Subject: Tracked drill rig for an underground coal mine

We equip one mining company's site and need a tracked rig that drills blast holes in the roof and face of its headings. We would take ten a year.

The haulage roads decide the size. With its arm straight ahead and lowered, the rig may be 1,550 mm wide and 2,350 mm high. The mine's transporter takes 13.5 t. The rig needs 200 mm of clearance between its tracks, 2 km/h on the level, and must climb 15 degrees on broken rock. The driver rides on it and needs cover from falling stones.

The headings are 5 m high. We drill upright holes in the roof, and level holes in the face up to 4 m above the floor. Holes are 42 mm wide and 2.2 m deep, drilled in one pass by rotation only. The mine keeps 3 m rods with a collared shank H25 x 108 to ISO 723; a rod with its bit weighs 25 kg. The drill needs 350 N m, 350 rpm and 15 kN of feed.

At times the rig must clear rock, so a loading bucket has to go on in place of the drill. The arm must then lift 20 kN.

The site has 660 V three-phase power through a trailing cable, with 55 kW for this machine, and flushing water at 10 bar. There is firedamp, so everything electrical must be flameproof, and nobody may open live switchgear. A burst hose must not let the arm or any part of the drill fall.

Repairs are done underground with hand tools and a hoist, in wet grit. Wearing parts must be replaceable there. We want a middle-priced machine: lost shifts cost the mine more than a somewhat dearer part, but we can't pay for special tooling.

**Design reasoning**

**What the holes ask of the machine**

The worst case is an upright roof hole with the arm fully out. The feed must be braced against the roof harder than the drill pushes, or the bit would lift the brace off. The feed pushes with 17 kN, so I set the brace to press with about 20 kN and count all of it as load at the roof. That reaction acts about 4.6 m ahead of the boom pivot and adds some 92 kN m to the weight of boom and drill. I estimate 188 kN m in all. This load sizes the boom, the column and the counterweight.

**One motor, oil everywhere else**

Electric drives on each axis would need a flameproof housing and cable each, out on the moving arm. One 55 kW flameproof motor in the rear body drives a three-section gear pump instead. At relief the pump asks 289 N m, about 321 with losses. The motor gives 55,000 W / 154.5 rad/s = 356 N m.

Motor, 300-litre-class tank, cooler and starter sit behind the tracks, where their weight balances the boom. The driver sits between them and the column. Tracks at 960 mm gauge with 340 mm shoes measure 1,300 mm over the shoes.

**Climbing on 1.9 m of track**

At 12 t, a 15 degree slope asks 118 kN x sin 15 = 31 kN, and about 12 kN more for rolling. Each bought travel drive gives 11 kN m on a 282 mm sprocket radius, so 39 kN, or 78 kN together. The two-speed motors reach 2.4 km/h at about half that pull; the steep slope needs the low range. A recoil spring behind each idler is set to 83 kN, about twice one chain's pull, so driving doesn't compress it.

**A boom that shortens for the road**

A fixed boom would keep the coupler 3.0 m ahead of the pivot on the road. A telescope brings it back to 2.1 m and covers several holes from one stand. The inner box is 280 x 310 mm in 20 mm S355. Under the roof load it bends with about 114 kN m at the front rollers: 114e6 / 1.94e6 mm³ = 59 MPa. Rollers on greased pins carry it, with 1.5 to 2 mm of play for the tolerance of the welded boxes.

Below, a 200 mm king post turns in two bronze bushes 330 mm apart. If they took the whole moment, each would see 188 / 0.33 = 570 kN, or 36 MPa over 200 x 80 mm.

Two lock pins hold the drill module to the coupler, so a bucket with the same bosses can replace it.

**Pointing the feed**

A crank and cylinder can't turn the feed from above the boom to below it. I use a bought slew drive with ±180 degrees of roll, between a yaw yoke and a tilting head.

- Swing: two 110 mm cylinders give at least 135 kN m; the arm's weight on a 15 degree cross slope asks about 25.
- Lift: two 110 mm cylinders, 190 kN each at 200 bar, give 124 kN m at the shortest lever. Moving boom and drill asks about 96. The load valves hold 245 kN m in the roof position, 1.3 times the 188 asked. That takes a setting of 325 bar, at which the tubes see 196 MPa against a yield of 355; at 260 bar they would hold only 196 kN m.
- Telescope: 190 kN out and 134 back, far above the sliding weight.
- Pitch: 64 kN m in the roof position, against about 60, and the load valve holds 104 there. At the steepest pitch it falls to 32; moving the weight there asks about 14.
- Yaw: 21.5 kN m. A face hole with the feed rolled to one side asks most: 17 x 0.935 + 3.3 x 0.765 = 18.4.
- Roll: 16 kN m against about 13, with 0.8 t of feed and cradle drawn 1.7 m to one side.
- Tilt: moves 11 kN m and holds 21. Bit and brace ask 17 x 0.54 + 3.3 x 0.37 = 10.4, and the feed's weight up to about 9 more.

**A 2.66 m stroke in a 4.45 m beam**

A direct feed cylinder anchored at the beam's rear would end more than a metre beyond the beam's front. A cylinder of half the stroke moves a traveller, and wire ropes double its travel. At 120 bar its 63 mm bore pushes 37 kN, which the ropes halve to 18.7; I count on 17 after friction. The traveller also carries the hose wheel and a middle rod guide, which both need half speed.

The beam slides on the cradle by 1,250 mm to set the brace. That cylinder's relief is 65 bar: 3,117 mm² x 6.5 MPa = 20 kN. For upright holes a pilot cock at the driver's valves raises it to 80 bar, and the feed's from 120 to 130. Bronze liners run on the rails and come out with their bolted gibs.

**Turning the rod**

A 125 cm³ orbital motor gives 315 N m. Gears of 21 and 29 teeth raise that to 435 N m, or 420 after losses, and 70 l/min gives about 400 rpm. The wheels are case-hardened 16MnCr5. The spindle is 42CrMo4 in taper roller bearings. A drained gap parts the water seals from the oil seal, so a worn seal shows before water reaches the bearings.

**Ten a year means plate and bar**

Casting patterns and press tools wouldn't pay at this number. Frames, booms and module are laser- or plasma-cut S355, welded, with pin seats bored after welding. Shapes therefore stay flat, with few bends. Bosses, pins, rollers and most cylinder parts are turned. Hinge pins are hardened 42CrMo4 in pressed bronze bushes, each with a grease way. The cylinders form three families, each with one gland, one piston and one set of seals.

Tracks, travel drives, motor, pump, valves, slew drive, switchgear, bearings and seals are bought.

**Hoses, power and locking off**

Fourteen hoses climb the column in one wrap to a manifold. From there all but the telescope's pass through hoops on the boom and hang in loops over the joints. On the feed the drill's hoses run round the hose wheel. The trailing cable plugs in at the tail. The isolator's cam traps the starter door unless the isolator is off, and takes a padlock. A second padlock, supplied with the rig, goes through two lugs on door and flange. Its only key is trapped in the socket at the tail until the plug is pulled. Without the key the socket's lock bars the plug, and the open padlock keeps the key, so the plug can't go back in before the door is locked.

**Building and repairing it**

Frame, track frames and rear body come first, then power pack and starter. The column drops into its bushes, the boom is pinned on with its telescope inside, and coupler, yoke, head and cradle follow. The feed is built on a bench and lowered onto the cradle, where its gibs are bolted. Most pins come out after one cap or two flange bolts. The tank has a cleaning cover and a lockable suction valve.

**Check against the brief**

- Width: met, 1,370 mm over the side plates. Height: met, 2,100 mm at the canopy.
- Mass: met, 12 t.
- Clearance between the tracks: met, 230 mm. Speed: met, 2.4 km/h.
- Slope: pull is met; grip and stability are to be tested.
- Roof holes at 5 m: reach is met, as the upright feed's tip can stand more than 5.9 m high. The upright feed is about 4.77 m long, so only 0.2 m remains, and lower headings allow only slanted roof holes.
- Face holes: met, up to about 4.5 m.
- Hole depth: met, at least 2.3 m with a 3 m rod. The chuck takes the H25 x 108 shank, and the bit sets the width of 42 mm.
- Drill: met by calculation, with 420 N m and 400 rpm. The feed gives 17 kN in level holes. In upright ones drill, carriage, rod and half the traveller weigh about 2.7 kN, which at 120 bar would leave only 14.3 at the bit. The brace's cylinder must also carry the whole feed there, some 5 to 6 kN; at 65 bar 20 - 6 would leave only 14, and the brace could lift at full push. So both reliefs have their second setting: 130 bar on the feed gives 17 x 130 / 120 - 2.7 = 15.7 kN at the bit, and 80 bar on the brace leaves 24.9 - 6 = 18.9 at the roof. Both hang on friction: without any, the bit would push 18.7 x 130 / 120 - 2.7 = 17.6, so both forces are to be measured. Until then the 15 kN asked isn't shown for upright holes; if the bit gets less, both reliefs must go up and the loads on lift and tilt be worked out again. For level holes the driver must turn the cock back: yaw would be asked 22.2 kN m and has 21.5, tilt 21.3 and holds 21. Nothing in the model enforces this yet; an interlock that allows the higher setting only with the feed upright has to be worked out.
- Bucket: the lift isn't shown yet. 20 kN at 4 m is 80 of 124 kN m, and the boom's weight takes about 25. That leaves 19, or about 4.7 kN at 4 m, for the bucket's own weight. The bucket itself is missed: its weight, its width, its lip and its bosses for the two lock pins have to be worked out.
- Supply: 660 V is met. The motor's 55 kW are its output; at relief the pump takes 321 x 154.5 = 49.6 kW, or about 53 from the cable at 94% efficiency. The pump's losses are estimated, so the draw is to be measured; above 55 kW a smaller pump section is needed. The water seals are rated at 10 bar.
- Flameproofing: to be tested. The oil level switch is a flameproof one in a brass body, certified for firedamp; an ordinary 24 V type would miss the need there. Stone protection: to be tested.
- Live switchgear: met at the starter. The cam makes everything behind the isolator dead before the door opens, but alone it would leave the isolator's shrouded incoming terminals live. The trapped key keeps the door locked until the plug at the tail is pulled, and then nothing in the starter has a supply. Missed at the plug: its pilot contact parts first, but the mine's feeder must cut the supply on that, or the plug could spark when pulled. The mine has to confirm it.
- Burst hose: met for swing, lift, telescope, pitch, yaw and tilt, whose valves sit on the cylinders, and for roll. Without its valves the swing would let the arm go downhill on a cross slope. Missed for extension and feed: hoses lie between their valves and cylinders, so an upright beam or carriage could slide down. These two cylinders need load valves on their own ports; the room for them in beam and cradle has to be worked out.
- Field repair: met for liners, seals and rollers, though the boom's two upper rollers come out only after the inner boom; pressed bushes need a puller.
- Price: not costed; bought parts and welding hours have to be priced before release.

Three more points stay open. A roof hole at full reach comes close to tipping the rig, and only the brace's relief limits it. A safe stand there is missed: two jacks ahead of the tracks must bear on the floor before the brace gets oil. Their spread has to be worked out with the arm swung aside. Tilt holds with little margin: load valves are usually set to 1.3 times the load, here 25 kN m, which would take about 360 bar. That would put 229 kN on its 40 mm pins and 143 MPa on their bushes, so a larger cylinder or a longer lever has to be worked out. With the feed tilted past about 28 degrees, part of the roll is barred by the yaw lever; the driver must see this and tilt back first, until a stop or valve that bars the roll there has been worked out.

**Before release**

The model that follows lacks the bucket, the load valves of extension and feed, the jacks, the stronger tilt, the cock's interlock and the bar on the roll, and each of them holds up its release. So does the mine's word on its feeder.

design.py (build123d, millimetres) builds the pieces and their assembly, and ends with product, the parts list, where each made piece names the folder of its shop programs. Its other words: bodies: what moves as one, the first standing still; joins: how the copies of a body hold; joints: a tree, each at 0 in the pose drawn; stops: copies that meet at the end of a range; loops: pins that close a linkage; couples: gears, screws, belts and cables; springs: their two ends; cables: drawn only; order: each copy with the way it comes from, and how far; show: about six seconds of the product at work; yearly: how many are made in a year; spec: the ratings, loads, sizes and flows of such a product; drives: what moves each axis; tools: tool points with their payload. Part 1 of 8:

FILE: design.py
"""Crawler loader with its drill module."""
import functools
import math
from collections import namedtuple

from build123d import *


SWING, LIFT, TELESCOPE, PITCH, YAW, ROLL, TILT, EXTENSION = -21, 28.5, 850, 51, 0, 154, 7.3, 1245

# ---- Materials and finishes
S355, S235, C45, CRMO = "structural steel S355", "mild steel S235", "steel C45", "alloy steel 42CrMo4"
WEAR, BRONZE, IRON, GEAR_STEEL = "wear steel 450 HB", "phosphor bronze", "cast iron", "case-hardening steel 16MnCr5"
WHITE, RED, BLACK, ZINC, BLACKENED = "#e9e8e2 paint", "#b3261c paint", "#26272a paint", "zinc steel", "blackened steel"

# ---- Plate, fits and threads
THIN, LIGHT, MEDIUM, PLATE, STOUT, HEAVY = 8, 12, 15, 20, 25, 30
PIN_PLAY, KING_PLAY, PIN_FLOAT, SIDE_PLAY, THRUST_PLAY, WELD_PLAY = 0.2, 0.4, 0.5, 1, 0.1, 0.3  # a pressed bush closes by up to 0.09, which the play allows for
SEAL_SQUEEZE = 0.15  # of a groove's depth
# Every screw and gland is fitted with thread locker. Each bush is greased through its pin; those of the hose wheel and rear sheave are packed when the ropes are changed.
Nipple = namedtuple("Nipple", "thread pitch depth way hole")
NIPPLE, BUTTON_NIPPLE = Nipple(10, 1, 8, 9, 5), Nipple(16, 1.5, 10, 14.5, 7.5)  # DIN 71412 and DIN 3404, with the ways behind them
THREAD_PITCH = {4: 0.7, 6: 1, 8: 1.25, 10: 1.5, 12: 1.75, 16: 2, 20: 2.5, 24: 3, 27: 3}
TAP_DRILL = {4: 3.3, 6: 5, 8: 6.8, 10: 8.5, 12: 10.2, 16: 14, 20: 17.5, 24: 21, 27: 24}
CLEAR = {4: 4.5, 6: 6.6, 8: 9, 10: 11, 12: 13.5, 16: 17.5, 20: 22, 24: 26, 27: 30}
HEX_HEAD = {10: (16, 6.4), 12: (18, 7.5), 16: (24, 10), 20: (30, 12.5), 24: (36, 15), 27: (41, 17)}  # ISO 4017: across flats, height
CAP_HEAD = {4: (7, 3), 6: (10, 5), 8: (13, 6), 10: (16, 8), 12: (18, 10), 16: (24, 14), 20: (30, 17)}  # ISO 4762: diameter, key
PIN_HEAD = {30: (44, 6, 10), 40: (56, 6, 10), 60: (84, 10, 16), 80: (110, 12, 16)}  # by pin: head and cap diameter, thickness, bolt
PIN_FLANGE, PIN_FLANGE_T, PIN_FLANGE_SCREW = 110, 12, 44
PIN_FLAT, PIN_STOP, CAP_NIPPLE_X = {40: 22, 60: 33, 80: 44}, (12, 30), 26  # a flat on the head lies against a welded stop, so that the pin turns in its bush only
LIP_SEAL = {40: (62, 7), 60: (80, 8)}  # by axle: outside, width
SEAL_SINK, DOWEL_L = 0.5, 40
BUSH_SEAT, BUSH_PRESS = {30: 36, 40: 48, 60: 70, 80: 92, 200: 220}, {30: 0.07, 40: 0.08, 60: 0.09, 80: 0.09, 200: 0.09}

# ---- Tracks
GAUGE, SHOE_W, CHAIN_PITCH, TEETH, GROUND_LINKS = 960, 340, 135, 13, 14
PIN_Z, RAIL_H, CHAIN_BUSH = 62, 41, 38
WHEEL_R = CHAIN_PITCH / 2 / math.sin(math.pi / TEETH)
CHORD_R = WHEEL_R * math.cos(math.pi / TEETH)
WHEEL_Z, IDLER_X = PIN_Z + WHEEL_R, 775
SPROCKET_X = IDLER_X - GROUND_LINKS * CHAIN_PITCH
SPROCKET_TIP, SPROCKET_T, HUB_D, HUB_FLANGE, HUB_PCD = 600, 45, 270, 350, 315
DRIVE_FLANGE, DRIVE_PCD, DRIVE_PILOT, DRIVE_BOLTS = 440, 400, 220, 8
IDLER_FLANGE, IDLER_WEB_T, TREAD_T, TREAD_BORE, IDLER_HUB, IDLER_HUB_L = 490, 50, 40, 400, 130, 168
ROLLER_X = [-684 + 281 * k for k in range(5)]
ROLLER_D, ROLLER_FLANGE, ROLLER_L, ROLLER_BLOCK_T, ROLLER_SCREWS = 146, 176, 200, 50, [(-36, 135), (36, 135)]
TRACK_FLANGE, GUARD_IN = (102, 158), 115
GUSSET, SILL = (30, 35), (-500, -350, 352, 398)
ROLLER_Z = PIN_Z + RAIL_H + ROLLER_D / 2
ROLLER_SEAT, IDLER_SEAT = ROLLER_L / 2 - LIP_SEAL[40][1] - SEAL_SINK, IDLER_HUB_L / 2 - LIP_SEAL[60][1] - SEAL_SINK  # the floors of the seals' seats
TRACK_IN, TRACK_REAR, TRACK_NOSE, TRACK_LOW, TRACK_TOP = 105, -800, 958, 230, 495  # TRACK_IN: half the room between a track frame's plates
TRACK_OUT = GAUGE / 2 + TRACK_IN + PLATE
ROLLER_END, IDLER_END = ROLLER_L / 2 + SIDE_PLAY + ROLLER_BLOCK_T, TRACK_IN - 0.5 + STOUT - THRUST_PLAY  # half of each axle
RECOIL, SLIDE_L, SLOT_H = 30, 240, 100
SLOT_X = IDLER_X - SLIDE_L / 2 - RECOIL
TRACK_FORK = [(TRACK_NOSE, TRACK_LOW), (TRACK_NOSE, WHEEL_Z - SLOT_H / 2), (SLOT_X, WHEEL_Z - SLOT_H / 2), (SLOT_X, WHEEL_Z + SLOT_H / 2),
              (TRACK_NOSE, WHEEL_Z + SLOT_H / 2), (TRACK_NOSE, TRACK_TOP)]
TRACK_BOLTS = [*((-845, z) for z in (265, 330, 395, 460)), *((x, z) for x in (-130, 90) for z in (300, 410)), *((SPROCKET_X - 253, WHEEL_Z + z) for z in (-38, 38))]
TRACK_COVER, COVER_SCREWS = (-258, 218, 266, 455), [(-243, 367), (203, 367)]
GUARD_BOLTS = [(x, 147) for x in (15, 298, 570)]
GUARD_OUTLINE = [(-140, 86), (-103, 61), (20, 61), (35, 82), (140, 82), (155, 61), (300, 61), (315, 82), (420, 82), (435, 61), (570, 61), (585, 78), (640, 78),
                 (675, 66), (728, 104), (728, TRACK_LOW - PLATE), (-62, TRACK_LOW - PLATE), (-62, 132), (-100, 125)]
SKID_X, SKID_L, SKID_W, RING_AT = -108, 160, 50, (490, 433)
SPRING_X, SPRING_L, SPRING_D, SPRING_WIRE, SPRING_COILS, SPRING_SET = -160, 560, 180, 36, 11, 160  # 83 kN as fitted, about twice the chain's pull, and 99 kN at the stop
SPRING_SPIGOT, TENSION_WALL_X, YOKE_X, ADJUSTER_D, ADJUSTER_L = 25, -526, 420, 110, 226
TRACK_WINDOW, FILL_ANGLE = (-496, -368, 402, 464), 52  # the adjuster's grease valve looks at this window
TENSION_THREAD, TENSION_ROD, NUT_H, SLIDE_BOLTS = 36, (-275, 485), 31, [(IDLER_X + x, WHEEL_Z) for x in (-90, 90)]
KEEPER_Y = GAUGE / 2 - TRACK_IN + 0.5 - STOUT - LIGHT
SIDE_PLATE_Y, JOGGLE_X, JOGGLE_ANGLE = 660, -940, 20
SIDE_BOLTS_REAR = [(x, z) for x in (-1733, -1632) for z in (378, 478)]
SIDE_BOLTS_FRONT = [(x, z) for x in (-697, -596) for z in (378, 478)]
SIDE_HOLES = [(-1466, 400), (-1332, 364)]
JACK_HOLES = [tuple(sum(v) / 4 for v in zip(*bolts)) for bolts in (SIDE_BOLTS_REAR, SIDE_BOLTS_FRONT)]  # tapped, to force the plate off
SPROCKET_GUARD = [(-1045, 145, 20), (-865, 145, 20), (-845, 166), (-945, 166), (-945, 524), (-845, 524), (-865, 574, 20), (-1060, 560, 34), (-1040, 500), (-1040, 190)]

# ---- Main frame
FRAME_IN, FRAME_REAR, FRAME_NOSE, CLEARANCE, DECK_Z, HALF_WIDTH = 265, -1560, 1000, 230, 790, 650
UNDER_DECK = DECK_Z - STOUT
GLACIS = [(520, UNDER_DECK), (1075, 540)]
DECK_OUTLINE = [(FRAME_REAR, -HALF_WIDTH), (285, -HALF_WIDTH), (400, -390), (520, -295), (520, 295), (400, 390), (285, HALF_WIDTH), (FRAME_REAR, HALF_WIDTH)]
FRAME_WEBS, KING_SHELF_Z = (-860, -160, 340), 440
ARCH_X, ARCH_Z, ARCH_R, ARCH_LOW = -1100, 359, 400, 520
BODY_BOLTS = [(y, z) for y in (-540, -360, 360, 540) for z in (480, 700)]
SWING_X, KING_D, KING_BOSS, KING_BOSS_H = 100, 200, 290, 80
SWING_ANCHOR, SWING_EAR, SWING_Z, ANCHOR_Y = (-880, 470), (-50, 485), 900, 555
CONSOLE_BOLTS = [(x, z) for x in (-966, -868) for z in (838, 914, 972)]

# ---- Rear body
BODY_LOW, BODY_TOP, KEEL_X, TAIL_X, TAIL_LOW, BACK_X = 400, 1370, -2550, -3430, 620, -3400
BODY_IN = HALF_WIDTH - STOUT
BODY_OUTLINE = [(KEEL_X, BODY_LOW), (-1850, BODY_LOW), (-1800, 335), (FRAME_REAR, 335), (FRAME_REAR, BODY_TOP), (TAIL_X, BODY_TOP), (-3535, 938, 25), (TAIL_X, TAIL_LOW)]
BODY_WINDOW, LEVEL_SLOT, HOSE_NOTCH = (-3280, -2435, 710, 1270), (-2175, -2035, 915, 1155), (-1715, -1592, 665, 905)
PANEL_SCREWS = [(x, z) for x in (-3126, -2610) for z in (690, 1290)]
ROOF_SEAM_X, ROOF_Z = -2450, BODY_TOP - MEDIUM
ROOF_SCREWS_FRONT, ROOF_SCREWS_REAR, ROOF_SCREW_Y = (-2380, -1950, -1650), (-3320, -2520), 605
LID_X, LID_HALF, LID_Z = (-3265, -2595), 555, 1430
LID_SLOT_X, LID_PITCH, LID_SLOTS, TAIL_LUG_AT = -3115, 125, 4, (-3330, 550)
LID_POSTS = [(x, y) for x in (-3215, -2645) for y in (-500, 500)]
BED_X, BED_Z = (-3330, -2584), 640
MOTOR_X, MOTOR_Y, MOTOR_H, MOTOR_FLANGE, MOTOR_PCD, MOTOR_SPIGOT, MOTOR_SHAFT = -2480, 300, 225, 550, 500, 450, 65  # IEC frame 225, B35
MOTOR_FEET, FOOT_Y, FOOT_T, MOTOR_FLANGE_T, RAIL_BOLT_Y = (-149, -460), 178, 30, 22, 268
BELL_D, BELL_L, PUMP_PILOT, PUMP_PCD = 324, 230, 127, 162  # SAE C four-bolt flange
TANK_X, TANK_Y, TANK_Z, TANK_T = (-2580, -1740), (-580, -10), (450, 1206), 6
TANK_SKIDS, FILTER_AT, FILLER_AT = (-2450, -1850), (-2320, -170), (-1900, -400)
CLEANING_COVER, GASKET_T, DRAIN_AT = (-2500, -2010, -565, -295), 2, (-2050, -200)  # the opening lies over both sides of the baffle
CLEANING_SCREWS = [*((CLEANING_COVER[0] + 15 + 115 * k, y) for k in range(5) for y in (CLEANING_COVER[2] + 15, CLEANING_COVER[3] - 15)),
                   *((x, sum(CLEANING_COVER[2:]) / 2) for x in (CLEANING_COVER[0] + 15, CLEANING_COVER[1] - 15))]
HATCH_SCREWS, WATER_INLET, STOP_CABLE_AT = [(FILTER_AT[0], FILTER_AT[1] + y) for y in (-115, 115)], (-150, 800), (-570, 1195)
TOW_EYE, FRONT_BOLTS = (-3490, 938), [(-555, 1113), (-555, 1293)]
COOLER_AT, COOLER_BOLTS = (-2930, 290), [(x, y) for x in (-240, 240) for y in (-230, 230)]
STARTER_AT, STARTER_BOX, STARTER_DEPTH, DOOR = (-2885, -280, 985), 400, 270, 470
DOOR_SCREWS = [*((x, y) for x in (-150, 0, 150) for y in (-218, 218)), *((x, y) for x in (-218, 218) for y in (-150, 0, 150))]
BOARD_AT, BOARD_SIZE, BOARD_HOLES = (-95, 115), (140, 90), [*((x, y) for x in (-63, 63) for y in (-38, 38)), (-16, -38)]
CONTACTOR_AT, TRANSFORMER_AT, ISOLATOR_AT = (90, -80), (-100, -100), (95, 110)
SWITCHGEAR_FEET, STARTER_BOLTS = [(0, -60), (0, 60)], [(x, y) for x, half in ((-255, 190), (255, 150)) for y in (-half, half)]
EARTH_SCREWS, FRAME_EARTH = [(-10, -160), (240, 40)], (240, 238)  # inside the case, outside it, and on the body
GLAND_THREAD, GLANDS = 36, [(-1, -90), (-1, 40), (1, -90)]
PLUG_AT, PLUG_BOLTS = (-400, 800), [(x, y) for x in (-55, 55) for y in (-55, 55)]
SWITCHGEAR, HANDLE = (CONTACTOR_AT, TRANSFORMER_AT, ISOLATOR_AT), [(0, 0), (0, 38), (120, 38), (120, 0)]
DOOR_Z, RATING_AT, WARNING_AT, HANDLE_AT = STARTER_DEPTH - 2 + PLATE, (20, 35), (20, -85), (-160, -72)
SWITCH_X, SWITCH_AXIS, SWITCH_HUB, SWITCH_SCREW_Z, SWITCH_ROD, SWITCH_CRANK = -65, (20, 90), 24, 18, 12, [(0, 0), (310, 0), (310, 60)]  # on the isolator
SWITCH_WALL, SWITCH_BOSS_L, CAM_R, CAM_FLAT, CAM_T, CAM_SLOT_R, PADLOCK_AT = ISOLATOR_AT[0] + SWITCH_X + STARTER_BOX / 2, 38, 48, 25, 10, 30, (26, -15)  # along and about the rod
CAM_Z, INTERLOCK_STUDS, NOTICE_AT = SWITCH_WALL + SWITCH_BOSS_L + 2, [(-68, 208), (-121, 155), (-220, 208)], (140, -75)
HINGE_Y, HINGE_W, HINGE_L = (190, -100), 28, 64
HINGE_AT = (DOOR / 2 + HINGE_W / 2, DOOR_Z + MEDIUM + HINGE_W / 2)
HASP_X = 75  # two more hinge lugs on the upper edge take the door's padlock
LEVEL_SCREWS, SUCTION_AT, SUCTION_HOLE, SUCTION_THREAD, SUCTION_VALVE_L = (505, 665), (0, 110), 90, 75.2, 130  # on the tank, from its bottom; G 2 1/2

# ---- Driver's place
HOOP_Y, HOOP_D, HOOP_WALL, HOOP_R, SOCKET_D, SOCKET_H = 565, 64, 6, 200, 84, 65
HOOP_POINTS = [(-2100, BODY_TOP), (-2100, 1720), (-1730, 2068), (-545, 2068), (-180, 1650), (-180, DECK_Z)]
CANOPY_BARS, CANOPY_BAR, SLATS, SLAT, SLAT_SPAN = (-1576, -735), 40, 12, 15, (100, 340)
SEAT_AT, SEAT_BOLTS = (-1250, -50), [(x, y) for x in (-150, 150) for y in (-150, 150)]
CONSOLE_Y, CONSOLE_Z, CONSOLE_TUBE = -580, 1002, 22
CONSOLE_OUTLINE = [(-1022, DECK_Z + 2), (-768, DECK_Z + 2), (-768, CONSOLE_Z), (-1176, CONSOLE_Z), (-1176, 939)]
CONSOLE_LOOP = [(-1195, CONSOLE_Z + THIN), (-1195, 1545), (-812, 1545), (-812, CONSOLE_Z + THIN)]
PANEL_Z, VALVE_BOLTS = (1327, 1490), [(x, y) for x in (-140, 140) for y in (-45, 45)]
STAND_Y, STAND_TUBE, STAND_X, STAND_Z = -600, 25, (-735, -563, -375), (1190, 1398, 1578)
SHELF_BACK, GAUGE_PLATE_H, GAUGES, LOOP_Y, STOP_BOX_H = 85, 110, [(-40, 10), (40, 10)], -572, 156
STOP_BOX_AT, STOP_SCREWS, BUTTON_X = (-1348, -570), [(-72, 0), (72, 0)], 27
HOOP_BOLTS = [*((x, HOOP_POINTS[2][1]) for x in CANOPY_BARS), *((x, z + SOCKET_H / 2) for x, z in (HOOP_POINTS[0], HOOP_POINTS[-1]))]

# ---- Column
PIVOT_Z, COLUMN_Z, CHEEK_IN, CHEEK_T = 1200, DECK_Z + THIN, 195, 40
COLUMN_FLOOR = COLUMN_Z + STOUT
COLUMN_DECK, COLUMN_WEBS = COLUMN_FLOOR + 75, (-380, -200, 195)  # base, webs and deck make a box round the king post
LIFT_FOOT, LIFT_Y = (230, 970), 305
COLUMN_BASE = [(-380, -235), (-50, -370), (225, -370), (225, 370), (-50, 370), (-380, 235)]
COLUMN_CHEEK = [(-380, COLUMN_FLOOR), (215, COLUMN_FLOOR), (*LIFT_FOOT, 62), (80, 1090), (20, 1370, 45), (-290, 1370, 45), (-380, 1150)]
TOE_LUG = [(20, COLUMN_FLOOR), (215, COLUMN_FLOOR), (*LIFT_FOOT, 58), (40, 1040)]
KING_END, KING_TOP = KING_SHELF_Z + STOUT - KING_BOSS_H - 0.5, COLUMN_DECK + HEAVY + 10
TRUNNION_D, TRUNNION_BOSS, TRUNNION_PCD, TRUNNION_FACE, TRUNNION_CROWN = 80, 260, 205, 300, 33

# ---- Outer boom: x along it from the pivot
BOOM_IN, BOOM_TAIL, BOOM_MOUTH, BOOM_TOP, BOOM_LOW, BOOM_KNEE = 170, -360, 1640, 360, -245, 640
BOOM_OUT = BOOM_IN + PLATE
BOOM_OUTLINE = [(BOOM_TAIL, -50), (0, 0, 160), (400, -160), (BOOM_KNEE, BOOM_LOW), (BOOM_MOUTH, BOOM_LOW), (BOOM_MOUTH, BOOM_TOP), (BOOM_TAIL, BOOM_TOP)]
LIFT_HEAD, PIVOT_BOSS_L, HOSE_HOOP = (983, 260), 49, 127
INNER_HALF, INNER_TOP, INNER_LOW, PITCH_Z, RETRACTED, TELE_STROKE = 140, -15, -325, 218, 2100, 900
BOOM_ROLLER_D, SIDE_ROLLER_D, SIDE_ROLLER_H, ROLLER_GAP, SIDE_GAP = 120, 170, 90, 2, 1.5  # the gaps allow for a welded box; worn rollers are changed for oversize ones
ROLLER_SHIM = {40: (50, 2.5), 60: (75, 3)}  # a roller goes in with this much room at each end, and rings picked to suit fill it
LOW_ROLLERS = [(x, PITCH_Z + INNER_LOW - BOOM_ROLLER_D / 2) for x in (775, 1510)]
TOP_ROLLERS = [(x, PITCH_Z + INNER_TOP + BOOM_ROLLER_D / 2 + ROLLER_GAP) for x in (762, 1535)]
SIDE_ROLLER_X, SIDE_ROLLER_Y, CAGE_X, CAGE_Y, CAGE_LOW = (1005, 1540), INNER_HALF + SIDE_ROLLER_D / 2 + SIDE_GAP, 900, 295, -64
CAGE_TOP = CAGE_LOW + SIDE_ROLLER_H + 2 * (SIDE_PLAY + ROLLER_SHIM[40][1])
CAGE_RIBS, LUG_RIB_X = (1110, 1230, 1330, 1425), 1075
TELE_Z, TELE_FOOT_X, TELE_HEAD_X = -150, -270, -1035  # TELE_Z and TELE_HEAD_X from the pitch pin
HOOP_AT, KNOB_AT = (1055, 275), (-110, 55)
MANIFOLD_X, MANIFOLD_BOLTS = 330, [(x, y) for x in (-70, 70) for y in (-120, 120)]

# ---- Inner boom: from the pitch pin
INNER_TAIL, INNER_END, INNER_FLOOR_END, HEAD_T = -2295, -330, -540, 40
PITCH_FOOT, PITCH_HEAD = (-860, -130), (10, -340)
HOOD = [(-400, 70), (-290, 130), (-100, 102)]
HEAD_OUTLINE = [(-390, -440), (-205, -470), (-170, -370), (-165, -290), (-55, -265), (15, -150), (0, 0, 90), *HOOD[::-1]]
HEAD_SLOT = [(-315, -355, 30), (-228, -376, 30)]

# ---- Coupler and module base: from the pitch pin, x toward the drill
COUPLER_IN, COUPLER_T, COUPLER_END = 210, 40, 480
LOCK_PINS = [(417, 45), (417, -400)]
COUPLER_OUTLINE = [(10, -495), (260, -500), (440, -478), (COUPLER_END, -440), (COUPLER_END, 70), (440, 120), (305, 185), (250, 266), (90, 268), (35, 245), (28, 125), (0, 0, 92), (45, -190)]
COUPLER_WALL_X, COUPLER_RIB_Y, TOP_BAR_AT = 290, 120, (95, 238)
COUPLER_LUG = [(*PITCH_HEAD, 58), (110, -470), (215, -470, 65), (COUPLER_WALL_X, -440), (COUPLER_WALL_X, -120), (170, -200)]
MODULE_IN, MODULE_WALL_X, LIP_X, LIP_ANGLE = COUPLER_IN + COUPLER_T + SIDE_PLAY, 485, 350, 25
MODULE_CHEEK = [(228, -470), (260, -505), (470, -505), (600, -335), (580, 150), (255, 150), (228, 125)]
YAW_PIN, YAW_Z, YOKE_HALF = (828, -74), -125, 200
EAR_IN, EAR_X = YOKE_HALF + 5.3, MODULE_WALL_X + HEAVY
EAR_OUTLINE = [(EAR_X, -MODULE_IN), (605, -MODULE_IN), (*YAW_PIN, 95), (660, 175), (620, MODULE_IN), (EAR_X, MODULE_IN)]
HORN_OUTLINE = [(365, MODULE_IN + STOUT), (760, MODULE_IN + STOUT), (935, 300), (950, 430), (290, 465), (290, 370)]
CLAMP_SCREWS = [(-106, -425), (10, -425)]
INNER_EAR = [(EAR_X, -190), (690, -190), (*YAW_PIN, 72), (660, 90), (EAR_X, 90)]
YAW_FOOT, YAW_HEAD = (440, 380), (397, 468)

# ---- Yoke and positioner: from the yaw pin
YOKE_PLATE_X, YOKE_RIGHT, YOKE_LEFT, OUTPUT_X = 230, -160, 200, 577
YOKE_CHEEK = [(0, 0, 90), (88, YOKE_RIGHT), (YOKE_PLATE_X, YOKE_RIGHT), (YOKE_PLATE_X, YOKE_LEFT), (100, YOKE_LEFT)]
YOKE_WALL_X, YOKE_NOTCH_X, LEVER_WALL_T = 100, 168, 50
POSITIONER_PCD, POSITIONER_BOLTS, OUTPUT_PCD, OUTPUT_ANGLES = 228, 12, 220, (-45, -27, -9, 9, 27, 45)
POSITIONER_PILOT, OUTPUT_PILOT, PILOT_H, ROLL_DOWEL = 160, 100, 8, 20  # a spigot centres each flange and four dowels carry the torque
POSITIONER_DOWELS, OUTPUT_DOWELS = [(x * POSITIONER_PCD / 2, y * POSITIONER_PCD / 2) for x, y in ((1, 0), (0, 1), (-1, 0), (0, -1))], [(x, y) for x in (-32, 32) for y in (-68, 68)]
OUTPUT_BOLTS = [(k * OUTPUT_PCD / 2 * math.cos(math.radians(a)), k * OUTPUT_PCD / 2 * math.sin(math.radians(a))) for k in (1, -1) for a in OUTPUT_ANGLES]

# ---- Head and cradle: x along the feed, z along the roll axis
TILT_PIN, TILT_HEAD, HEAD_IN, HEAD_TOP = (-395, 82), (-244, -52), 95, 130
HEAD_OUT, HEAD_BASE_X, HEAD_WEB_X, TILT_HUB = HEAD_IN + HEAVY, (-183, 130), -170, 96
HEAD_SIDE = [(*TILT_PIN, 48), (-310, 15), (*TILT_HEAD, 45), (HEAD_BASE_X[0], 0), (HEAD_BASE_X[1], 0), (120, 97), (85, HEAD_TOP)]
CRADLE_X, CRADLE_BOX, CRADLE_WALL, CRADLE_Z, TILT_FOOT, EXTEND_FOOT_X = (-1640, 110), 130, 8, 135, (-748, 0), -1300
CRADLE_TOP = CRADLE_Z + CRADLE_BOX / 2
SHOE_PADS, GIB_L, GIB_BOLT_X, GIB_BOLT_Y, GIB_FACE = (-1420, -92), 190, 55, 115, 30.5
SHOE_GAP, GIB_Y, GIB_H, LINER_BACK, LINER_HALF, LINER_T, LINER_LIP = 102, (73, 133), 55, 99, 16.5, 3.5, 5

# ---- Feed: x from the beam's rear end, z from the tilt pin
BEAM_L, BEAM_W, BEAM_WALL, BEAM_LOW, BEAM_TOP, RAIL = 4450, 140, 8, 230, 400, 25
RAIL_Z = (BEAM_LOW + RAIL / 2, BEAM_TOP - RAIL / 2)
SLIDE_Z = RAIL_Z[1] + GIB_FACE
EXTEND_HEAD_X, EXTEND_STROKE, FEED_STROKE = 3468, 1250, 2660
FEED_Z, FEED_FOOT_X = 300, 70
WHEEL_X, GUIDE_X, SHEAVE_AT, SHEAVE_D, REAR_SHEAVE_D, FEED_ROPE, RETURN_ROPE = 250, 3010, (2900, 327), 172, 110, 10, 8
SPINE_X, SPINE_Z, STEADY_X, STEADY_PLAY = (410, 2800), (350, 385), 1546, 1
HOSE_WHEEL_D, HOSE_DRUM_D, HOSE_WHEEL_Z, HOSE_DRUM_H, HOSE_FLANGE_T = 395, 324, 475, 62, 5
HOSE_WHEEL_H, ROPE_Y = 2 * HOSE_DRUM_H + 3 * HOSE_FLANGE_T, REAR_SHEAVE_D / 2 - 5
JAW_W, JAW_SLOT, FORK_SLOT, LATCH_Z, JAW_BOLTS = 80, 31, 44, 22, [(-22, -42), (22, -42)]  # from the rod's axis: the rod is laid into both guides from above, and a latch screw shuts each
TAKE_UP, KEEPER_SCREW_Z, KEEPER_SHANK, ROPE_BLOCK_Y = 100, 398.5, 45, (-14, 60.5)  # the ropes are set to 10 kN, so that neither goes slack under the feed's force
UNIONS, ROPE_ENDS, BLOCK_X = [(195, z) for z in (605, 563, 521, 420, 370)], [(0, 253), (-36, 405)], -350
BLOCK_T, BLOCK_SCREWS, ROPE_Z = 62, [(x, z) for x in (-50, 50) for z in (-26, 26)], SLIDE_Z - 10
CARRIAGE_X, CARRIAGE_GIBS, DRILL_FEET = (495, 1585), (595, 1462), [(x, y) for x in (1120, 1290) for y in (-115, 115)]
BULKHEAD_X, HOSE_CLIPS = 2300, (590, 1120, 1660)
END_BOLTS = [(y, z) for y in (-82, 82) for z in (290, 350)]
STINGER_X, STINGER_Z, STINGER_IN, FRONT_GUIDE_X, GUIDE_T, ROPE_BLOCK_X = 4660, 370, 45, 4495, 40, 900
STINGER_SIDE = [(BEAM_L + 2 * MEDIUM, 215), (STINGER_X, 285), (STINGER_X, 457), (4580, 457), (4565, 565), (4495, 565), (BEAM_L + 2 * MEDIUM, 410)]

# ---- Drill: z along the spindle, from the back of the spindle housing; y up from the spindle
DRILL_X, SPINDLE_Z, DRILL_W, DRILL_H, DRILL_R, HOUSING_L, GEAR_CASE_L = 1085, 540, 190, 225, 25, 280, 75
DRILL_MID = SLIDE_Z + PLATE + DRILL_H / 2 - SPINDLE_Z
MODULE, PINION_TEETH, WHEEL_TEETH, GEAR_W, BACKLASH = 3, 21, 29, 50, 0.2  # case-hardened, in oil: 1110 MPa on the flanks
GEAR_CENTRES = MODULE * (PINION_TEETH + WHEEL_TEETH) / 2
BEARING_BORE, BEARING_OD, BEARING_T, NOSE_PCD = 50, 90, 21.75, 136  # taper roller bearing 30210
MOTOR_PILOT, MOTOR_SCREWS = 82.55, [(-53, GEAR_CENTRES), (53, GEAR_CENTRES)]  # SAE A two-bolt flange
JOURNAL, BEARING_SEAT, SHIM = BEARING_BORE + 0.02, BEARING_OD - 0.04, 0.5  # m5 and P7; the shim sets the end play
SHANK, SHANK_HEX, SHANK_L, SHANK_SEAL_L, FOOT_H = 25, 25.6, 108, 12, 50  # for a drill rod with a collared shank H25 x 108, ISO 723
CASE_BACK, GEAR_Z, SPINDLE_END, WATER_Z, GEAR_BORE, PINION_BORE = -LIGHT - GEAR_CASE_L, -63, 450, 322, 40, 32
GEAR_ROOM, GEAR_ROOM_L, GEAR_PLAY, KEY, KEYWAYS = 114, 65, 0.02, (12, 8, 45), {GEAR_BORE: (12, 23.3), PINION_BORE: (10, 19.3)}
CASE_SCREWS = [(x, DRILL_MID + y) for x in (-72, 72) for y in (-88, 88)]
CASE_DOWELS, OIL_PLUG, OIL_PLUG_Z = [(x, DRILL_MID) for x in (-76, 76)], 18, 38  # the joint faces take sealant; one plug fills, the other drains
SEAL_TRACK, REAR_SEAL, FRONT_SEAL, WATER_SEAL_Z = 48, (62, 8), (68, 10), 14  # outside and width; both water seals are backed, and a drained gap parts them from the oil seal
NOSE_L, NOSE_TIP, SEAL_COVER_T, SEAL_COVER_PCD = 105, 96, 6, 82
CHUCK_THREAD, CHUCK_THREAD_L, CHUCK_D, CHUCK_L, COLLAR_ROOM = 45, 30, 74, 42, 40  # M45 x 1.5; the chuck's head takes the rod's collar
RETAINER, RETAINER_L, RETAINER_X, RETAINER_Z, KEEPER_D, KEEPER_W = 12, 45, 21, 24, 70, 24  # two pins ahead of the collar pull the rod back; a rubber ring keeps them in
DOWEL_TIGHT, DOWEL_FREE = RETAINER - 0.02, RETAINER + 0.04  # the same pins locate the gear case

# ---- Cylinders: three families, each with its own base, collar, gland, piston, eyes and seals
Family = namedtuple("Family", "bore tube rod pin eye_r eye_w neck base spigot nose piston pilot thread thread_l flange collar lap screw seal cord port")
Port = namedtuple("Port", "thread throat hole boss height")
PORT, LARGE_PORT = Port(16.7, 7, 10.5, 26, 14), Port(26.4, 15, 19, 36, 17)  # G 3/8 and G 3/4
LARGE = Family(110, 130, 60, 60, 55, 60, 60, 25, 8, 22, 60, 25, 120, 30, 14, 150, 20, 27, 6, 4, LARGE_PORT)
MIDDLE = Family(90, 105, 40, 40, 42, 40, 45, 18, 6, 14, 50, 20, 98, 24, 10, 120, 18, 20, 5, 3, PORT)  # one size for yaw and tilt
SMALL = Family(63, 75, 36, 30, 30, 40, 35, 15, 5, 14, 40, 17, 70, 22, 10, 88, 15, 12, 4, 3, PORT)
Ram = namedtuple("Ram", "family closed stroke")
SWING_RAM, LIFT_RAM, PITCH_RAM = Ram(LARGE, 745, 380), Ram(LARGE, 725, 370), Ram(LARGE, 755, 400)
TELE_RAM = Ram(LARGE, RETRACTED + TELE_HEAD_X - TELE_FOOT_X, TELE_STROKE)
YAW_RAM, TILT_RAM, EXTEND_RAM, FEED_RAM = Ram(MIDDLE, 613, 321), Ram(MIDDLE, 648, 261), Ram(SMALL, 1520, EXTEND_STROKE), Ram(SMALL, 1550, FEED_STROKE / 2)  # each piston ends its axis's range
ROD_SPIGOT, ROD_SEAL_Z, WIPER, PISTON_CORD, PISTON_RING_Z = 16, 4, 3, 3, -5
LEAD_IN, LEAD_IN_ANGLE, WELD_BEVEL = 1.5, 30, 30  # for the seals, in each tube's mouth and on each rod's end, with the edges polished round
LEAD_IN_L = LEAD_IN / math.tan(math.radians(LEAD_IN_ANGLE))
BOLT_FLANGE, PISTON_BOLT = {12: (26, 2), 20: (43, 3), 27: (56, 4)}, {12: 35, 20: 50, 27: 70}  # by bolt: diameter and thickness; length
SPANNER_HOLE, SPANNER_DEPTH = 7, 5
VALVE_BLOCK = {LARGE_PORT: (70, 25, 32, 38), PORT: (50, 18, 25, 32)}  # a load valve, from its port: toward the mouth, toward the foot, half width, height
FORK_IN, SMALL_FORK_IN = LARGE.eye_w / 2 + SIDE_PLAY, SMALL.eye_w / 2 + SIDE_PLAY
FORK_OUT, YAW_FORK_OUT, SMALL_FORK_OUT = FORK_IN + STOUT, SMALL_FORK_IN + STOUT, SMALL_FORK_IN + PLATE

# ---- The links' frames
COLUMN = Pos(SWING_X, 0, 0) * Rot(0, 0, SWING)
BOOM = COLUMN * Pos(-SWING_X, 0, PIVOT_Z) * Rot(0, -LIFT, 0)
INNER = BOOM * Pos(RETRACTED + TELESCOPE, 0, PITCH_Z)
COUPLER = INNER * Rot(0, -PITCH, 0)
YOKE = COUPLER * Pos(*YAW_PIN, YAW_Z) * Rot(0, 0, YAW)
POSITIONER = YOKE * Pos(OUTPUT_X, 0, 0) * Rot(0, 90, 0)
HEAD = POSITIONER * Rot(0, 0, ROLL)
CRADLE = HEAD * Pos(TILT_PIN[0], 0, TILT_PIN[1]) * Rot(0, -TILT, 0)
BEAM = CRADLE * Pos(EXTEND_FOOT_X + EXTEND_RAM.closed + EXTENSION - EXTEND_HEAD_X, 0, 0)
DRILL = BEAM * Pos(DRILL_X, 0, SPINDLE_Z) * Plane.YZ.location
WORLD = Pos(0, 0, 0)
TRACKS = [Pos(0, -GAUGE / 2, 0), Pos(0, GAUGE / 2, 0)]
MOTOR = Pos(MOTOR_X, MOTOR_Y, BED_Z + PLATE + MOTOR_H) * Plane.YZ.location
STARTER = Pos(STARTER_AT) * Rot(90, 0, 0)
SWITCH = STARTER * Pos(ISOLATOR_AT) * Pos(SWITCH_X, *SWITCH_AXIS) * Rot(0, -90, 0)
FLIP = Rot(180, 0, 0)
KEY_SEAT = Plane((GEAR_BORE / 2 - 5, 0, GEAR_Z + GEAR_W / 2), x_dir=(0, 0, 1), z_dir=(1, 0, 0)).location
MOTOR_FOOT_HOLES = [Pos(x, -MOTOR_H, z) * Rot(90, 0, 0) for z in MOTOR_FEET for x in (-FOOT_Y, FOOT_Y)]
UP, DOWN = (Align.CENTER, Align.CENTER, Align.MIN), (Align.CENTER, Align.CENTER, Align.MAX)


# ---- Sketches and features
def profile(corners):
    """A face inside corners (x, y); a corner (x, y, r) is rounded about that centre."""
    rings = [(Vector(c[0], c[1]), c[2] if len(c) > 2 else 0) for c in corners]
    if sum(a.cross(b).Z for (a, _), (b, _) in zip(rings, rings[1:] + rings[:1])) < -1e-6:
        rings.reverse()
    lines = []
    for (a, ra), (b, rb) in zip(rings, rings[1:] + rings[:1]):
        out = (b - a).normalized().rotate(Axis.Z, -math.degrees(math.acos((ra - rb) / (b - a).length)))
        lines.append((a + out * ra, b + out * rb, out))
    edges = []
    for (centre, r), (_, arrive, n0), (leave, end, n1) in zip(rings, lines[-1:] + lines, lines):
        if r:
            turn = math.degrees(math.atan2(n0.cross(n1).Z, n0.dot(n1))) % 360
            edges.append(Edge.make_three_point_arc(arrive, centre + n0.rotate(Axis.Z, turn / 2) * r, leave))
        edges.append(Edge.make_line(leave, end))
    return Face(Wire(edges))


def rect(x0, x1, y0, y1, r=0):
    return profile([(x0 + r, y0 + r, r), (x1 - r, y0 + r, r), (x1 - r, y1 - r, r), (x0 + r, y1 - r, r)])


def strip(x0, x1, half, r=0):
    return rect(x0, x1, -half, half, r)


def centred(w, h, r=0):
    return strip(-w / 2, w / 2, h / 2, r)


def circle(count, d, at=(0, 0), start=0.5):
    return [(at[0] + d / 2 * math.cos(a), at[1] + d / 2 * math.sin(a)) for a in ((k + start) * math.tau / count for k in range(count))]


def shifted(points, dx=0, dy=0):
    return [(p[0] + dx, p[1] + dy, *p[2:]) for p in points]


def plate(face, t, z=0):
    extrude(Pos(0, 0, z) * face, t, dir=(0, 0, 1))


def window(face):
    extrude(face, 1000, both=True, mode=Mode.SUBTRACT)


def holes(d, *points):
    with Locations(*points):
        Cylinder(d / 2, 4000, mode=Mode.SUBTRACT)


def bores(d, depth, *places):
    """Holes that run down from each place."""
    with Locations(*places):
        Cylinder(d / 2, depth, align=DOWN, mode=Mode.SUBTRACT)


def tapped(d, depth, *places):
    """Blind threads that run down from each place, drilled three pitches deeper."""
    r, floor = TAP_DRILL[d] / 2, -depth - 3 * THREAD_PITCH[d]
    hole = Solid.revolve(Plane.XZ * profile([(0, 0), (d / 2, 0), (d / 2, -depth), (r, -depth), (r, floor), (0, floor - 0.6 * r)]), 360, Axis.Z)
    with Locations(*places):
        add(hole, mode=Mode.SUBTRACT)


def drilled(d, depth, *places):
    """Blind holes that end in the drill's point."""
    with Locations(*places):
        add(Solid.revolve(Plane.XZ * profile([(0, 0), (d / 2, 0), (d / 2, -depth), (0, -depth - 0.3 * d)]), 360, Axis.Z), mode=Mode.SUBTRACT)


def turned(*points):
    """Revolves corners (diameter, z) about Z."""
    revolve(Plane.XZ * profile([(d / 2, z) for d, z in points]), Axis.Z)


def grease_way(nipple, place, feed, reach):
    """A tapped way that runs down from the place, and a cross hole at the depth feed, reach long."""
    r, floor = nipple.way / 2, -feed - nipple.hole
    way = Solid.revolve(Plane.XZ * profile([(0, 0), (nipple.thread / 2, 0), (nipple.thread / 2, -nipple.depth), (r, -nipple.depth), (r, floor), (0, floor - 0.6 * r)]), 360, Axis.Z)
    add(place * way, mode=Mode.SUBTRACT)
    bores(nipple.hole, reach + 1, place * forward(reach + 1, (0, -feed))[0])


def ring(outside, bore, length, edge=1, z=0):
    turned((bore + 2 * edge, z), (outside - 2 * edge, z), (outside, z + edge), (outside, z + length - edge), (outside - 2 * edge, z + length), (bore + 2 * edge, z + length),
           (bore, z + length - edge), (bore, z + edge))


def round_bar(d, z0, z1, *points):
    with Locations(*[(x, y, z0) for x, y in points or [(0, 0)]]):
        Cylinder(d / 2, z1 - z0, align=UP)


def round_tube(d, wall, length):
    round_bar(d, 0, length)
    holes(d - 2 * wall, (0, 0))


def square_tube(size, wall, length):
    plate(centred(size, size, 2 * wall), length)
    window(centred(size - 2 * wall, size - 2 * wall, wall))


def bent_tube(points, r, d, wall):
    with BuildLine() as path:
        FilletPolyline(*points, radius=r)
    with BuildSketch(Plane(origin=path.line @ 0, z_dir=path.line % 0)) as section:
        Circle(d / 2)
        Circle(d / 2 - wall, mode=Mode.SUBTRACT)
    sweep(section.sketch, path.line)


Bend = namedtuple("Bend", "start angle radius t way")


def bend_factor(bend):
    return 0.38 if bend.radius <= bend.t else 0.43 if bend.radius <= 3 * bend.t else 0.5


def allowance(bend):
    return math.radians(abs(bend.angle)) * (bend.radius + bend_factor(bend) * bend.t)


def folded(flat, bends):
    """The flat, bent along lines across X; each bend starts at start and runs toward way. The outermost is listed first."""
    for bend in bends:
        end = bend.start + bend.way * allowance(bend)
        base = flat.split(Plane((bend.start, 0, 0), z_dir=(-bend.way, 0, 0)))
        flange = flat.split(Plane((end, 0, 0), z_dir=(bend.way, 0, 0)))
        axis = Axis((bend.start, 0, bend.t + bend.radius if bend.angle > 0 else -bend.radius), (0, -bend.way * math.copysign(1, bend.angle), 0))
        edge = min(base.faces().filter_by(Plane.YZ), key=lambda f: abs(f.center().X - bend.start))
        flat = base.fuse(Solid.revolve(edge, abs(bend.angle), axis), flange.translate((bend.start - end, 0, 0)).rotate(axis, abs(bend.angle))).clean()
    return flat


def gear_face(teeth):
    """Involute teeth of MODULE, 20 degrees; a tooth lies on +X."""
    pitch, angle = MODULE * teeth / 2, math.radians(20)
    base, root, tip = pitch * math.cos(angle), pitch - 1.25 * MODULE, pitch + MODULE
    involute = lambda a: math.tan(a) - a
    half = lambda r: (math.pi * MODULE / 2 - BACKLASH) / 2 / pitch + involute(angle) - involute(math.acos(min(base / r, 1)))
    at = lambda r, a: Vector(r * math.cos(a), r * math.sin(a))
    radii = [max(base, root) + (tip - max(base, root)) * (k / 5) ** 1.5 for k in range(6)]
    edges, step = [], math.tau / teeth
    for a in (k * step for k in range(teeth)):
        for sign in (-1, 1):
            edges.append(Edge.make_spline([at(r, a + sign * half(r)) for r in radii]))
            if root < base:
                edges.append(Edge.make_line(at(root, a + sign * half(root)), at(base, a + sign * half(base))))
        edges.append(Edge.make_three_point_arc(at(tip, a - half(tip)), at(tip, a), at(tip, a + half(tip))))
        edges.append(Edge.make_three_point_arc(at(root, a + half(root)), at(root, a + step / 2), at(root, a + step - half(root))))
    return Face(Wire(edges))


# ---- Places
def side(y):
    """An upright plate along x, from y toward -y."""
    return Pos(0, y, 0) * Rot(90, 0, 0)


def flanks(inner, t):
    """A plate on the right and one on the left, inner from the middle."""
    return [side(-inner), side(inner + t)]


def across(x):
    """An upright plate along y, from x toward +x."""
    return Plane.YZ.offset(x).location


def slope(a, b):
    """A plate that lies on the line from a to b, both (x, z)."""
    return Pos(a[0], 0, a[1]) * Rot(0, -math.degrees(math.atan2(b[1] - a[1], b[0] - a[0])), 0)


def right(y, *points):
    """Places at points (x, z) that look to the right, at y."""
    return [Pos(x, y, z) * Rot(90, 0, 0) for x, z in points]


def left(y, *points):
    return [Pos(x, y, z) * Rot(-90, 0, 0) for x, z in points]


def outward(y, *points):
    return right(-y, *points) + left(y, *points)


def inward(y, *points):
    return left(-y, *points) + right(y, *points)


def on_top(z, *points):
    return [Pos(x, y, z) for x, y in points]


def below(z, *points):
    return [Pos(x, y, z) * FLIP for x, y in points]


def forward(x, *points):
    """Places at points (y, z) that look forward, at x."""
    return [Pos(x, y, z) * Rot(0, 90, 0) for y, z in points]


def rearward(x, *points):
    return [Pos(x, y, z) * Rot(0, -90, 0) for y, z in points]


def shelves(z, t):
    """A level plate that is drawn on the left, and its copy on the right."""
    return [Pos(0, 0, z + t) * FLIP, Pos(0, 0, z)]


def ribs(x, t):
    """A cross plate that is drawn on the left, and its copy on the right."""
    return [Pos(x + t, 0, 0) * Rot(0, 0, 180) * across(0), across(x)]


def up(*heights):
    return [Pos(0, 0, z) for z in heights]


def mirrored(*points):
    return [(x, -y) for x, y in points] + list(points)


def within(*levels):
    """Every place of the last list in every place of the one before."""
    places = [WORLD]
    for level in levels:
        places = [a * b for a in places for b in (level if isinstance(level, list) else [level])]
    return places


def placed(piece, *levels):
    return [place * piece for place in within(*levels)]


def point(frame, x=0, y=0, z=0):
    return [round(v, 4) for v in (frame * Pos(x, y, z)).position]


def way(frame, x, y, z):
    return [round(v, 7) for v in ((frame * Pos(x, y, z)).position - frame.position).normalized()]


Seat = namedtuple("Seat", "ram foot head out ports")


def seat(ram, foot, head, pin_way, ports=0):
    """A cylinder between two pins: the frames of its foot and head (z along it, y along the pins), and how far the rod is out."""
    line = Vector(head) - Vector(foot)
    frame = Plane(origin=foot, x_dir=Vector(pin_way).cross(line), z_dir=line).location
    return Seat(ram, frame, frame * Pos(0, 0, line.length), line.length - ram.closed, ports)


def tube_start(family):
    return family.neck + family.base


def tube_length(ram):
    f = ram.family
    return f.spigot + 2 * f.nose + f.piston + ram.stroke + f.pilot


def rod_length(ram):
    f = ram.family
    return ram.closed - f.neck - tube_start(f) - f.spigot - f.nose - f.piston + ROD_SPIGOT


def port_heights(ram):
    f = ram.family
    return f.spigot + f.nose / 2 + 4, tube_length(ram) - f.pilot - f.nose / 2 - 4


def on_tube(s, z=0):
    return s.foot * Rot(0, 0, s.ports) * Pos(0, 0, tube_start(s.ram.family) + z)


def on_mouth(s, z=0):
    return on_tube(s, tube_length(s.ram) + z)


def on_rod(s, z=0):
    return s.head * Pos(0, 0, z - s.ram.family.neck - rod_length(s.ram))


def on_pocket(s):
    """The floor of the piston's pocket, where its bolt's flange lies."""
    f = s.ram.family
    return on_rod(s, ROD_SPIGOT + pocket_depth(f) - f.piston) * FLIP


def ports(s):
    return [on_tube(s, z) * Rot(0, 90, 0) * Pos(0, 0, s.ram.family.tube / 2) for z in port_heights(s.ram)]


def on_valve(s):
    return ports(s)[0] * Pos(0, 0, s.ram.family.port.height)


def eye_place(s, at_head):
    return (s.head * FLIP if at_head else s.foot) * side(s.ram.family.eye_w / 2)


SWING_SEATS = [seat(SWING_RAM, (SWING_ANCHOR[0], k * SWING_ANCHOR[1], SWING_Z), point(COLUMN, SWING_EAR[0], k * SWING_EAR[1], SWING_Z), (0, 0, 1), 90) for k in (-1, 1)]
LIFT_SEATS = [seat(LIFT_RAM, point(COLUMN, LIFT_FOOT[0], k * LIFT_Y, LIFT_FOOT[1]), point(BOOM, LIFT_HEAD[0], k * LIFT_Y, LIFT_HEAD[1]), way(BOOM, 0, 1, 0), 90 * k) for k in (-1, 1)]
TELE_SEAT = seat(TELE_RAM, point(BOOM, TELE_FOOT_X, 0, PITCH_Z + TELE_Z), point(INNER, TELE_HEAD_X, 0, TELE_Z), way(BOOM, 0, 1, 0))
PITCH_SEAT = seat(PITCH_RAM, point(INNER, PITCH_FOOT[0], 0, PITCH_FOOT[1]), point(COUPLER, PITCH_HEAD[0], 0, PITCH_HEAD[1]), way(BOOM, 0, 1, 0), 45)
YAW_SEAT = seat(YAW_RAM, point(COUPLER, *YAW_FOOT, YAW_Z), point(YOKE, *YAW_HEAD), way(YOKE, 0, 0, 1))
TILT_SEAT = seat(TILT_RAM, point(CRADLE, TILT_FOOT[0], 0, TILT_FOOT[1]), point(HEAD, TILT_HEAD[0], 0, TILT_HEAD[1]), way(HEAD, 0, 1, 0), -90)
EXTEND_SEAT = seat(EXTEND_RAM, point(CRADLE, EXTEND_FOOT_X, 0, CRADLE_Z), point(BEAM, EXTEND_HEAD_X, 0, CRADLE_Z), way(HEAD, 0, 1, 0), -90)
FEED_SEAT = seat(FEED_RAM, point(BEAM, FEED_FOOT_X, 0, FEED_Z), point(BEAM, FEED_FOOT_X + FEED_RAM.closed, 0, FEED_Z), way(HEAD, 0, 1, 0), 90)

# ---- Bends
JOGGLE_R = 3 * STOUT
JOGGLE_RUN = (SIDE_PLATE_Y - TRACK_OUT - 2 * (JOGGLE_R + STOUT / 2) * (1 - math.cos(math.radians(JOGGLE_ANGLE)))) / math.sin(math.radians(JOGGLE_ANGLE))
JOGGLE_ARC = allowance(Bend(0, JOGGLE_ANGLE, JOGGLE_R, STOUT, 1))
SIDE_PLATE_BENDS = {k: [Bend(JOGGLE_X + JOGGLE_ARC + JOGGLE_RUN, -k * JOGGLE_ANGLE, JOGGLE_R, STOUT, 1), Bend(JOGGLE_X, k * JOGGLE_ANGLE, JOGGLE_R, STOUT, 1)] for k in (-1, 1)}
ARCH_ANGLE = math.degrees(math.acos((ARCH_LOW + 30 - ARCH_Z) / ARCH_R))
ARCH_BENDS = [Bend(0, -ARCH_ANGLE, ARCH_R, 6, 1)]
KEEL_ANGLE = math.degrees(math.atan2(TAIL_LOW - BODY_LOW, KEEL_X - TAIL_X))
FLOOR_BENDS = [Bend(KEEL_X + 4 * PLATE * math.tan(math.radians(KEEL_ANGLE / 2)), KEEL_ANGLE, 3 * PLATE, PLATE, -1)]
TANK_R = 2 * TANK_T
TANK_HALF, TANK_L = (TANK_Y[1] - TANK_Y[0]) / 2, TANK_X[1] - TANK_X[0] - 2 * TANK_T
TANK_BENDS = [Bend(TANK_R + TANK_T - TANK_HALF, 90, TANK_R, TANK_T, -1)]
CHEEK_BENDS = {k: [Bend(LIP_X, -k * LIP_ANGLE, 3 * STOUT, STOUT, -1)] for k in (-1, 1)}

# ---- Families of pieces
@functools.cache
def hex_bolt(d, length):
    flats, height = HEX_HEAD[d]
    with BuildPart() as bolt:
        plate(profile(circle(6, flats / math.cos(math.pi / 6), start=0)), height)
        round_bar(d, -length, 0)
    return bolt.part


@functools.cache
def cap_screw(d, length):
    head, key = CAP_HEAD[d]
    with BuildPart() as screw:
        round_bar(head, 0, d)
        round_bar(d, -length, 0)
        extrude(Pos(0, 0, d) * profile(circle(6, key / math.cos(math.pi / 6), start=0)), 0.55 * d, dir=(0, 0, -1), mode=Mode.SUBTRACT)
    return screw.part


def sunk_screw(length):
    with BuildPart() as screw:
        turned((0, 0), (40, 0), (20, -10), (20, -length), (0, -length))
        extrude(profile(circle(6, 13.9, start=0)), 6, dir=(0, 0, -1), mode=Mode.SUBTRACT)
    return screw.part


def key_face():
    return profile([((KEY[0] - KEY[2]) / 2, 0, KEY[0] / 2), ((KEY[2] - KEY[0]) / 2, 0, KEY[0] / 2)])


def hex_nut(d, height):
    with BuildPart() as nut:
        plate(profile(circle(6, HEX_HEAD[d][0] / math.cos(math.pi / 6), start=0)), height)
        holes(d, (0, 0))
    return nut.part


def rope_slot(y, z, width, way=1):
    """Open upward (way 1) or downward, so that a rope goes in with its ends on."""
    return profile([(y, z, width / 2), (y + width / 2, z + 40 * way), (y - width / 2, z + 40 * way)])


def rod_slot(width, z=0):
    return profile([(0, z, width / 2), (width / 2, z + 80), (-width / 2, z + 80)])


def sheave(d, bore, width, rope):
    a, b = (width - rope - 1) / 2, (width + rope + 1) / 2
    with BuildPart() as wheel:
        turned((bore, 0), (d - 2, 0), (d, 1), (d, a), (d - 18, a), (d - 18, b), (d, b), (d, width - 1), (d - 2, width), (bore, width))
    return wheel.part


def pin_blank(d, grip):
    """A headed pin as turned; its cap is drawn tight on the pin's end and leaves the fork free."""
    head, t, bolt = PIN_HEAD[d]
    shank, end = d - PIN_PLAY, grip + PIN_FLOAT
    with BuildPart() as part:
        turned((0, -t), (head - 3, -t), (head, 1.5 - t), (head, 0), (shank - 1, 0), (shank - 1, 3), (shank, 3), (shank, end - 2), (shank - 2, end), (0, end))
        tapped(bolt, 1.75 * bolt, Pos(0, 0, end))
    return part.part


def pin(d, grip, feed=None, flat=True):
    """feed: where the grease comes out, from under the head; in the middle, if none is given."""
    head, t, _ = PIN_HEAD[d]
    with BuildPart() as part:
        add(pin_blank(d, grip))
        grease_way(NIPPLE, *below(-t, (0, 0)), t + (feed or grip / 2), d / 2)
        if flat:
            window(strip(PIN_FLAT[d], head, head))
    return part.part


def on_head(d):
    return below(-PIN_HEAD[d][1], (0, 0))


def beside_flat(d):
    return Pos(PIN_FLAT[d] + WELD_PLAY, 0, 0)


def lip_seal(d, outside, width):
    """Its lip looks toward +z and presses on the shaft."""
    with BuildPart() as part:
        turned((d + 2, 0), (outside + 0.2, 0), (outside + 0.2, width), (outside - 4, width), (outside - 4, 2), (d + 5, 2), (d + 5, width - 1), (d - 0.6, width - 1), (d - 0.6, width - 3))
    return part.part


def dowel(d, length=DOWEL_L):
    with BuildPart() as part:
        turned((0, 0), (0.8 * d, 0), (d, 0.1 * d), (d, length - 0.1 * d), (0.8 * d, length), (0, length))
    return part.part


def screw_plug(d, collar, key):
    """With its sealing ring."""
    with BuildPart() as part:
        turned((0, -12), (d, -12), (d, 0), (collar, 0), (collar, 5), (0, 5))
        extrude(Pos(0, 0, 5) * profile(circle(6, key / math.cos(math.pi / 6), start=0)), 7.5, dir=(0, 0, -1), mode=Mode.SUBTRACT)
    return part.part


def flanged_pin_blank(grip):
    shank = LARGE.pin - PIN_PLAY
    with BuildPart() as part:
        turned((0, -PIN_FLANGE_T), (PIN_FLANGE - 3, -PIN_FLANGE_T), (PIN_FLANGE, 1.5 - PIN_FLANGE_T), (PIN_FLANGE, 0), (shank - 1, 0), (shank - 1, 3), (shank, 3), (shank, grip - 2), (shank - 2, grip), (0, grip))
    return part.part


def flanged_pin(grip, feed):
    with BuildPart() as part:
        add(flanged_pin_blank(grip))
        holes(CLEAR[10], *circle(2, 2 * PIN_FLANGE_SCREW, start=0))
        grease_way(NIPPLE, below(-PIN_FLANGE_T, (0, 0))[0] * Rot(0, 0, 90), PIN_FLANGE_T + feed, LARGE.pin / 2)
    return part.part


def pin_cap(d):
    head, t, bolt = PIN_HEAD[d]
    with BuildPart() as cap:
        turned((CLEAR[bolt], 0), (head, 0), (head, t - 1.5), (head - 3, t), (CLEAR[bolt], t))
    return cap.part


def bush(d, length):
    with BuildPart() as part:
        ring(BUSH_SEAT[d] + BUSH_PRESS[d], d, length, 0.6)
    return part.part
